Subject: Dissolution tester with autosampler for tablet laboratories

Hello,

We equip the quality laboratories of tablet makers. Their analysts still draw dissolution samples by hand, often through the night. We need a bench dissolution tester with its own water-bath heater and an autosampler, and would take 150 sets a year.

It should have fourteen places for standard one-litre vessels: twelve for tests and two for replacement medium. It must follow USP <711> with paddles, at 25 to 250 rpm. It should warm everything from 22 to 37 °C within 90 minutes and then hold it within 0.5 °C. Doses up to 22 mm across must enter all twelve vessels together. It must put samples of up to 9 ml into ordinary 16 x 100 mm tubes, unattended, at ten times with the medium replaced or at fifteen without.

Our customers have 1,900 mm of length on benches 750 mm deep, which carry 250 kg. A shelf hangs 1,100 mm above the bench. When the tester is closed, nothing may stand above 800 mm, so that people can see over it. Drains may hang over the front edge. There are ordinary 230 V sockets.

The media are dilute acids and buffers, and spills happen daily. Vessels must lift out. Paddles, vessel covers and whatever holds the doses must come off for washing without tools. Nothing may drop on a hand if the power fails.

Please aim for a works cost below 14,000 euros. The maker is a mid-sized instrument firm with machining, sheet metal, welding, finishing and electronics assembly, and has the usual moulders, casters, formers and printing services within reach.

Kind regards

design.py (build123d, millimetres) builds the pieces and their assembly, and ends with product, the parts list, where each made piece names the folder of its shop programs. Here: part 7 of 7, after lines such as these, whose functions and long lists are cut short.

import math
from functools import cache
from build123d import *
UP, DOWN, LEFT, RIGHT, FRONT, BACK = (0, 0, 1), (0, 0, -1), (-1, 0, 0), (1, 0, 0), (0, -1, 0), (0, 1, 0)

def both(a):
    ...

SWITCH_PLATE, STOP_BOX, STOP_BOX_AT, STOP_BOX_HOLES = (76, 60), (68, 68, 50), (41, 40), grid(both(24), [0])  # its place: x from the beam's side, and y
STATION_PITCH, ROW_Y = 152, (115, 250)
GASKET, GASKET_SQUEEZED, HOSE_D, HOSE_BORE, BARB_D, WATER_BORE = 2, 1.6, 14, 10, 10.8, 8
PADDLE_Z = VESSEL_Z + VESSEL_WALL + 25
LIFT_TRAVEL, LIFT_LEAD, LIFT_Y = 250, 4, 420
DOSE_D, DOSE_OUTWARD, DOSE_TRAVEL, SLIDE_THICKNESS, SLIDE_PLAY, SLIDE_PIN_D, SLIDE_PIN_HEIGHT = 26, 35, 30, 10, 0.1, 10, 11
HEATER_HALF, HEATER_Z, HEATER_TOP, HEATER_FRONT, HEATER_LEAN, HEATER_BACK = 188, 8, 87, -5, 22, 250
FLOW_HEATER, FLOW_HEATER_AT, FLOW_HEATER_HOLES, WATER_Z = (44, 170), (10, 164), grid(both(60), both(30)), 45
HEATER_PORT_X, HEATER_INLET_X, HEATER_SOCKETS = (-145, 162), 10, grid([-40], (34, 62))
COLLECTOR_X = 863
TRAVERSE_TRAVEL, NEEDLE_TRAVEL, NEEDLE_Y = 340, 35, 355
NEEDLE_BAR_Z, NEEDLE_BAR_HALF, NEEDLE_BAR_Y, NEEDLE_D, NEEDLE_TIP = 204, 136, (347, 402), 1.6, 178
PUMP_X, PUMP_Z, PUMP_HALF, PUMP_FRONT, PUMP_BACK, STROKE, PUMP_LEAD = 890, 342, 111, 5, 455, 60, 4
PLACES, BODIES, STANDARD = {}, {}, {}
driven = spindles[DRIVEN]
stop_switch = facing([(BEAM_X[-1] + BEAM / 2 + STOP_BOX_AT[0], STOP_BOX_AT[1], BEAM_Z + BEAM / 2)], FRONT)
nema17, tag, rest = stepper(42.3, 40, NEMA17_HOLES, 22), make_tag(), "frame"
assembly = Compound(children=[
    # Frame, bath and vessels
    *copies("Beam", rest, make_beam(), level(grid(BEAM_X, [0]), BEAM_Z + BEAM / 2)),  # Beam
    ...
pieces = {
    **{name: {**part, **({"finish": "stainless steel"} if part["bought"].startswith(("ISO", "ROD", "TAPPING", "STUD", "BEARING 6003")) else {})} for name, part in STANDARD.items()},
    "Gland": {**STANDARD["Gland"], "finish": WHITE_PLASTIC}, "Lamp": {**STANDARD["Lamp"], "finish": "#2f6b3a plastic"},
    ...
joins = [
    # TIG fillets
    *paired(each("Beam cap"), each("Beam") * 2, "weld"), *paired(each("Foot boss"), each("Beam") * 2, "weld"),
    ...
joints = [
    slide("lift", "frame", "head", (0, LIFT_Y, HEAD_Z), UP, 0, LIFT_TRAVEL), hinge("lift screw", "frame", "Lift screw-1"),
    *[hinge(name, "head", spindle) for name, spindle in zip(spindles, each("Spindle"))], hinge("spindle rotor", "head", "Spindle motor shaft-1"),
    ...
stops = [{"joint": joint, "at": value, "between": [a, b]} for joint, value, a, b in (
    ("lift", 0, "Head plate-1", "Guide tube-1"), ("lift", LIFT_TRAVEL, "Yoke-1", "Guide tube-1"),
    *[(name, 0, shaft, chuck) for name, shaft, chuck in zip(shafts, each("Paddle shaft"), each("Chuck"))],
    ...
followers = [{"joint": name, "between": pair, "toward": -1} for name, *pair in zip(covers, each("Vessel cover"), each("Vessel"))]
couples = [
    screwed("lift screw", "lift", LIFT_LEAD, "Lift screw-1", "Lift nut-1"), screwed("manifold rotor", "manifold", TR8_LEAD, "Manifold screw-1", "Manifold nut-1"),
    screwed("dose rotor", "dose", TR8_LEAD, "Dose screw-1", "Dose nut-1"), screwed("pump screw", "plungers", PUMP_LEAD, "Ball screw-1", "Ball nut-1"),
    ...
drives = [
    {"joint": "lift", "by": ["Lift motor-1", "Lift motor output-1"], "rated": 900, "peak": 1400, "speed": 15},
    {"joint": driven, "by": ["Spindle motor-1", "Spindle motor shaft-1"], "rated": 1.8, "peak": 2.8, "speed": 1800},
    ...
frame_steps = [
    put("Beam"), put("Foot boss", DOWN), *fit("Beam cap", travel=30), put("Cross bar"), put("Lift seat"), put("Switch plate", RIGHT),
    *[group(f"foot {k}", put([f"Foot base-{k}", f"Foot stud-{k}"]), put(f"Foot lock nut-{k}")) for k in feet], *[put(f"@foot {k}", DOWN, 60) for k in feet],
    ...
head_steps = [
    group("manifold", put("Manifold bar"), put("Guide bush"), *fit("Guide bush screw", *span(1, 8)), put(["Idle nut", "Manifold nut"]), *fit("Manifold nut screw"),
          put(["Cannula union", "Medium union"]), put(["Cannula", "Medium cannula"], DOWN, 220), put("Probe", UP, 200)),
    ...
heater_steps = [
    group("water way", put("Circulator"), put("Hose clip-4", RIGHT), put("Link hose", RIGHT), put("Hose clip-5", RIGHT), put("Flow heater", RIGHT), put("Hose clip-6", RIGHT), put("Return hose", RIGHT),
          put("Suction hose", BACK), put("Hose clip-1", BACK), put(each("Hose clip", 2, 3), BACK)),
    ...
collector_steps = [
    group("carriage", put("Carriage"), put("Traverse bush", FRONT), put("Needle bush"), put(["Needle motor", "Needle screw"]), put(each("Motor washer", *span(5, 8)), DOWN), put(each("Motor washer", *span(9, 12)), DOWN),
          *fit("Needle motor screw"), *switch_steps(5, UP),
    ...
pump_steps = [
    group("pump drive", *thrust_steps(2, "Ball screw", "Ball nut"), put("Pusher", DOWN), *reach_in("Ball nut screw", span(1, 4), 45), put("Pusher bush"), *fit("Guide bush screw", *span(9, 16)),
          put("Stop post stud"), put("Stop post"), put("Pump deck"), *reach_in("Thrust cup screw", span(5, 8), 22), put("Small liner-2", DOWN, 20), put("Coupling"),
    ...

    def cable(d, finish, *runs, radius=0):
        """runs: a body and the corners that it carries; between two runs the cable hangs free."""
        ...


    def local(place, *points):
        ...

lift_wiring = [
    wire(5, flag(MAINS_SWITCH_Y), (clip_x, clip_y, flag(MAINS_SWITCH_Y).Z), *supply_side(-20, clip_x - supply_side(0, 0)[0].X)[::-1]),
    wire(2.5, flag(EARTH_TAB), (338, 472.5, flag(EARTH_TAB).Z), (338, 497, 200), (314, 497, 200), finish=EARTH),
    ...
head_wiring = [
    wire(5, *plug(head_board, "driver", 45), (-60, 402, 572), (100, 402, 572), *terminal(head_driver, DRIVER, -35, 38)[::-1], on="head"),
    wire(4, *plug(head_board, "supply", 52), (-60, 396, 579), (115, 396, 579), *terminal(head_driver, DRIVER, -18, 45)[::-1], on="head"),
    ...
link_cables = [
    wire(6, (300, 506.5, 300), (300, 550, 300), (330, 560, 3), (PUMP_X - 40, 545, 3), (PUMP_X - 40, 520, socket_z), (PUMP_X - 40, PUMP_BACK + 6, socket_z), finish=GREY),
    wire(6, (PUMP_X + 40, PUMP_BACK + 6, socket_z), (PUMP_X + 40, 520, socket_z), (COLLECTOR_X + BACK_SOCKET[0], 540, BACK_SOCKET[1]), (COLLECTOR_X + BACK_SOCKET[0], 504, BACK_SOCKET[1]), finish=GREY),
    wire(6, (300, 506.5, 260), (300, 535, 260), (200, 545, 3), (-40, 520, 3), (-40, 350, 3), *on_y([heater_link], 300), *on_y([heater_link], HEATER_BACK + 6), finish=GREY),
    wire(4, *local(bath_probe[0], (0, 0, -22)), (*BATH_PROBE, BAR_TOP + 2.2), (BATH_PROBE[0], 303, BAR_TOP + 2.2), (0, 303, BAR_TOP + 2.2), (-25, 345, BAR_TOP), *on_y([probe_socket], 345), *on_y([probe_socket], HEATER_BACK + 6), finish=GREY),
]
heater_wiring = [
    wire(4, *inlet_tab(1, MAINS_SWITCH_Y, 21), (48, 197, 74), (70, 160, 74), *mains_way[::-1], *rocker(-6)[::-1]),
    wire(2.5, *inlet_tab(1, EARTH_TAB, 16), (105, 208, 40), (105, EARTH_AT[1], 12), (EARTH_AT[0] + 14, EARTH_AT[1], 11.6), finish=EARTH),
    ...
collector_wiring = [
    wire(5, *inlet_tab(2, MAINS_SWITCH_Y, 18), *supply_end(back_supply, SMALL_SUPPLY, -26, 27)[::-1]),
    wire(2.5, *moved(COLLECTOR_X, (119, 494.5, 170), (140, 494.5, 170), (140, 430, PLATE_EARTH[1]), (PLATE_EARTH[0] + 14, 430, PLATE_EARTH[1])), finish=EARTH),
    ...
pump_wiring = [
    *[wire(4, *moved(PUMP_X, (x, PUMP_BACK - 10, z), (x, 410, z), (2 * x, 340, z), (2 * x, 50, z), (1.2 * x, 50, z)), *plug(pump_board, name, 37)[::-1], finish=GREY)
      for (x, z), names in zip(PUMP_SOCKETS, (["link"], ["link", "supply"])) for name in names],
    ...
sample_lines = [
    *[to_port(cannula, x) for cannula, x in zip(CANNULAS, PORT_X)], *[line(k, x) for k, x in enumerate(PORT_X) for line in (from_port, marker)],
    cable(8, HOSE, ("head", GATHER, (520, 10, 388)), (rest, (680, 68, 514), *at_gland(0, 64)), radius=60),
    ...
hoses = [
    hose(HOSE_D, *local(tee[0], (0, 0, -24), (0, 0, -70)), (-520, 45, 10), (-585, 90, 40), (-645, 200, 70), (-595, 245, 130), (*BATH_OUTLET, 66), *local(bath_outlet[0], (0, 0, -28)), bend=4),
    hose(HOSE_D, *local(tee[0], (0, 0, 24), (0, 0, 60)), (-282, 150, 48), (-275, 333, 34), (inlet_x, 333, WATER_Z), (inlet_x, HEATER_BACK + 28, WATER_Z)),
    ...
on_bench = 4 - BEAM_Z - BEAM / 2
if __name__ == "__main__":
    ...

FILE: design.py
    stop_leads = [cable(7, "black rubber", (rest, *local(stop_switch[0], (x, -STOP_BOX[1] / 2, 25), (x, on_bench, 25), (x, on_bench, -495))), radius=25) for x in both(13)]
    cables = stop_leads + lift_wiring + head_wiring + link_cables + heater_wiring + collector_wiring + pump_wiring + sample_lines + hoses

    product = {
        "name": "Dissolution tester with autosampler", "yearly": 150,
        "pieces": pieces, "bodies": BODIES, "joins": joins, "joints": joints, "stops": stops, "followers": followers, "couples": couples, "drives": drives, "cables": cables,
        "order": frame_steps + head_steps + heater_steps + collector_steps + pump_steps,
        "tools": [{"on": "Paddle blade-7", "at": [0, ROW_Y[0], PADDLE_Z], "payload_kg": 0.1}, {"on": "Needle bar-1", "at": [COLLECTOR_X, NEEDLE_Y, NEEDLE_TIP], "payload_kg": 0.1}],
        "edge": [0, -1, 45],
        "show": [{"move": {"lift": LIFT_TRAVEL}, "seconds": 1.2}, {"move": {"lift": 0}, "seconds": 1.2}, {"move": {"dose": DOSE_TRAVEL, "plungers": STROKE}, "seconds": 0.6},
                 {"move": {driven: -720, "dose": 0, "manifold": -75}, "seconds": 1.4, "steady": True}, {"move": {driven: -1260, "plungers": 0, "traverse": -TRAVERSE_TRAVEL}, "seconds": 1.1, "steady": True},
                 {"move": {driven: -1530, "needles": -NEEDLE_TRAVEL, "manifold": 0}, "seconds": 0.6, "steady": True}, {"move": {driven: -1890, "plungers": STROKE}, "seconds": 0.8, "steady": True}],
        "spec": {"grams": 145000, "size": [1693, 521, None], "volts": 230, "watts": 1500, "hot": {"Flow heater-1": 55},
                 "flows": [{"of": "water", "bar": 0.3, "in": [HEATER_PORT_X[0], HEATER_BACK + 18, WATER_Z], "out": [HEATER_PORT_X[1], HEATER_BACK + 18, WATER_Z], "bore": WATER_BORE}],
                 "loads": [{"on": "Pusher-1", "newtons": 420, "way": list(DOWN)}, {"on": "Needle bar-1", "newtons": 140, "way": list(UP)}]},  # 30 N a syringe, 10 N a needle
    }
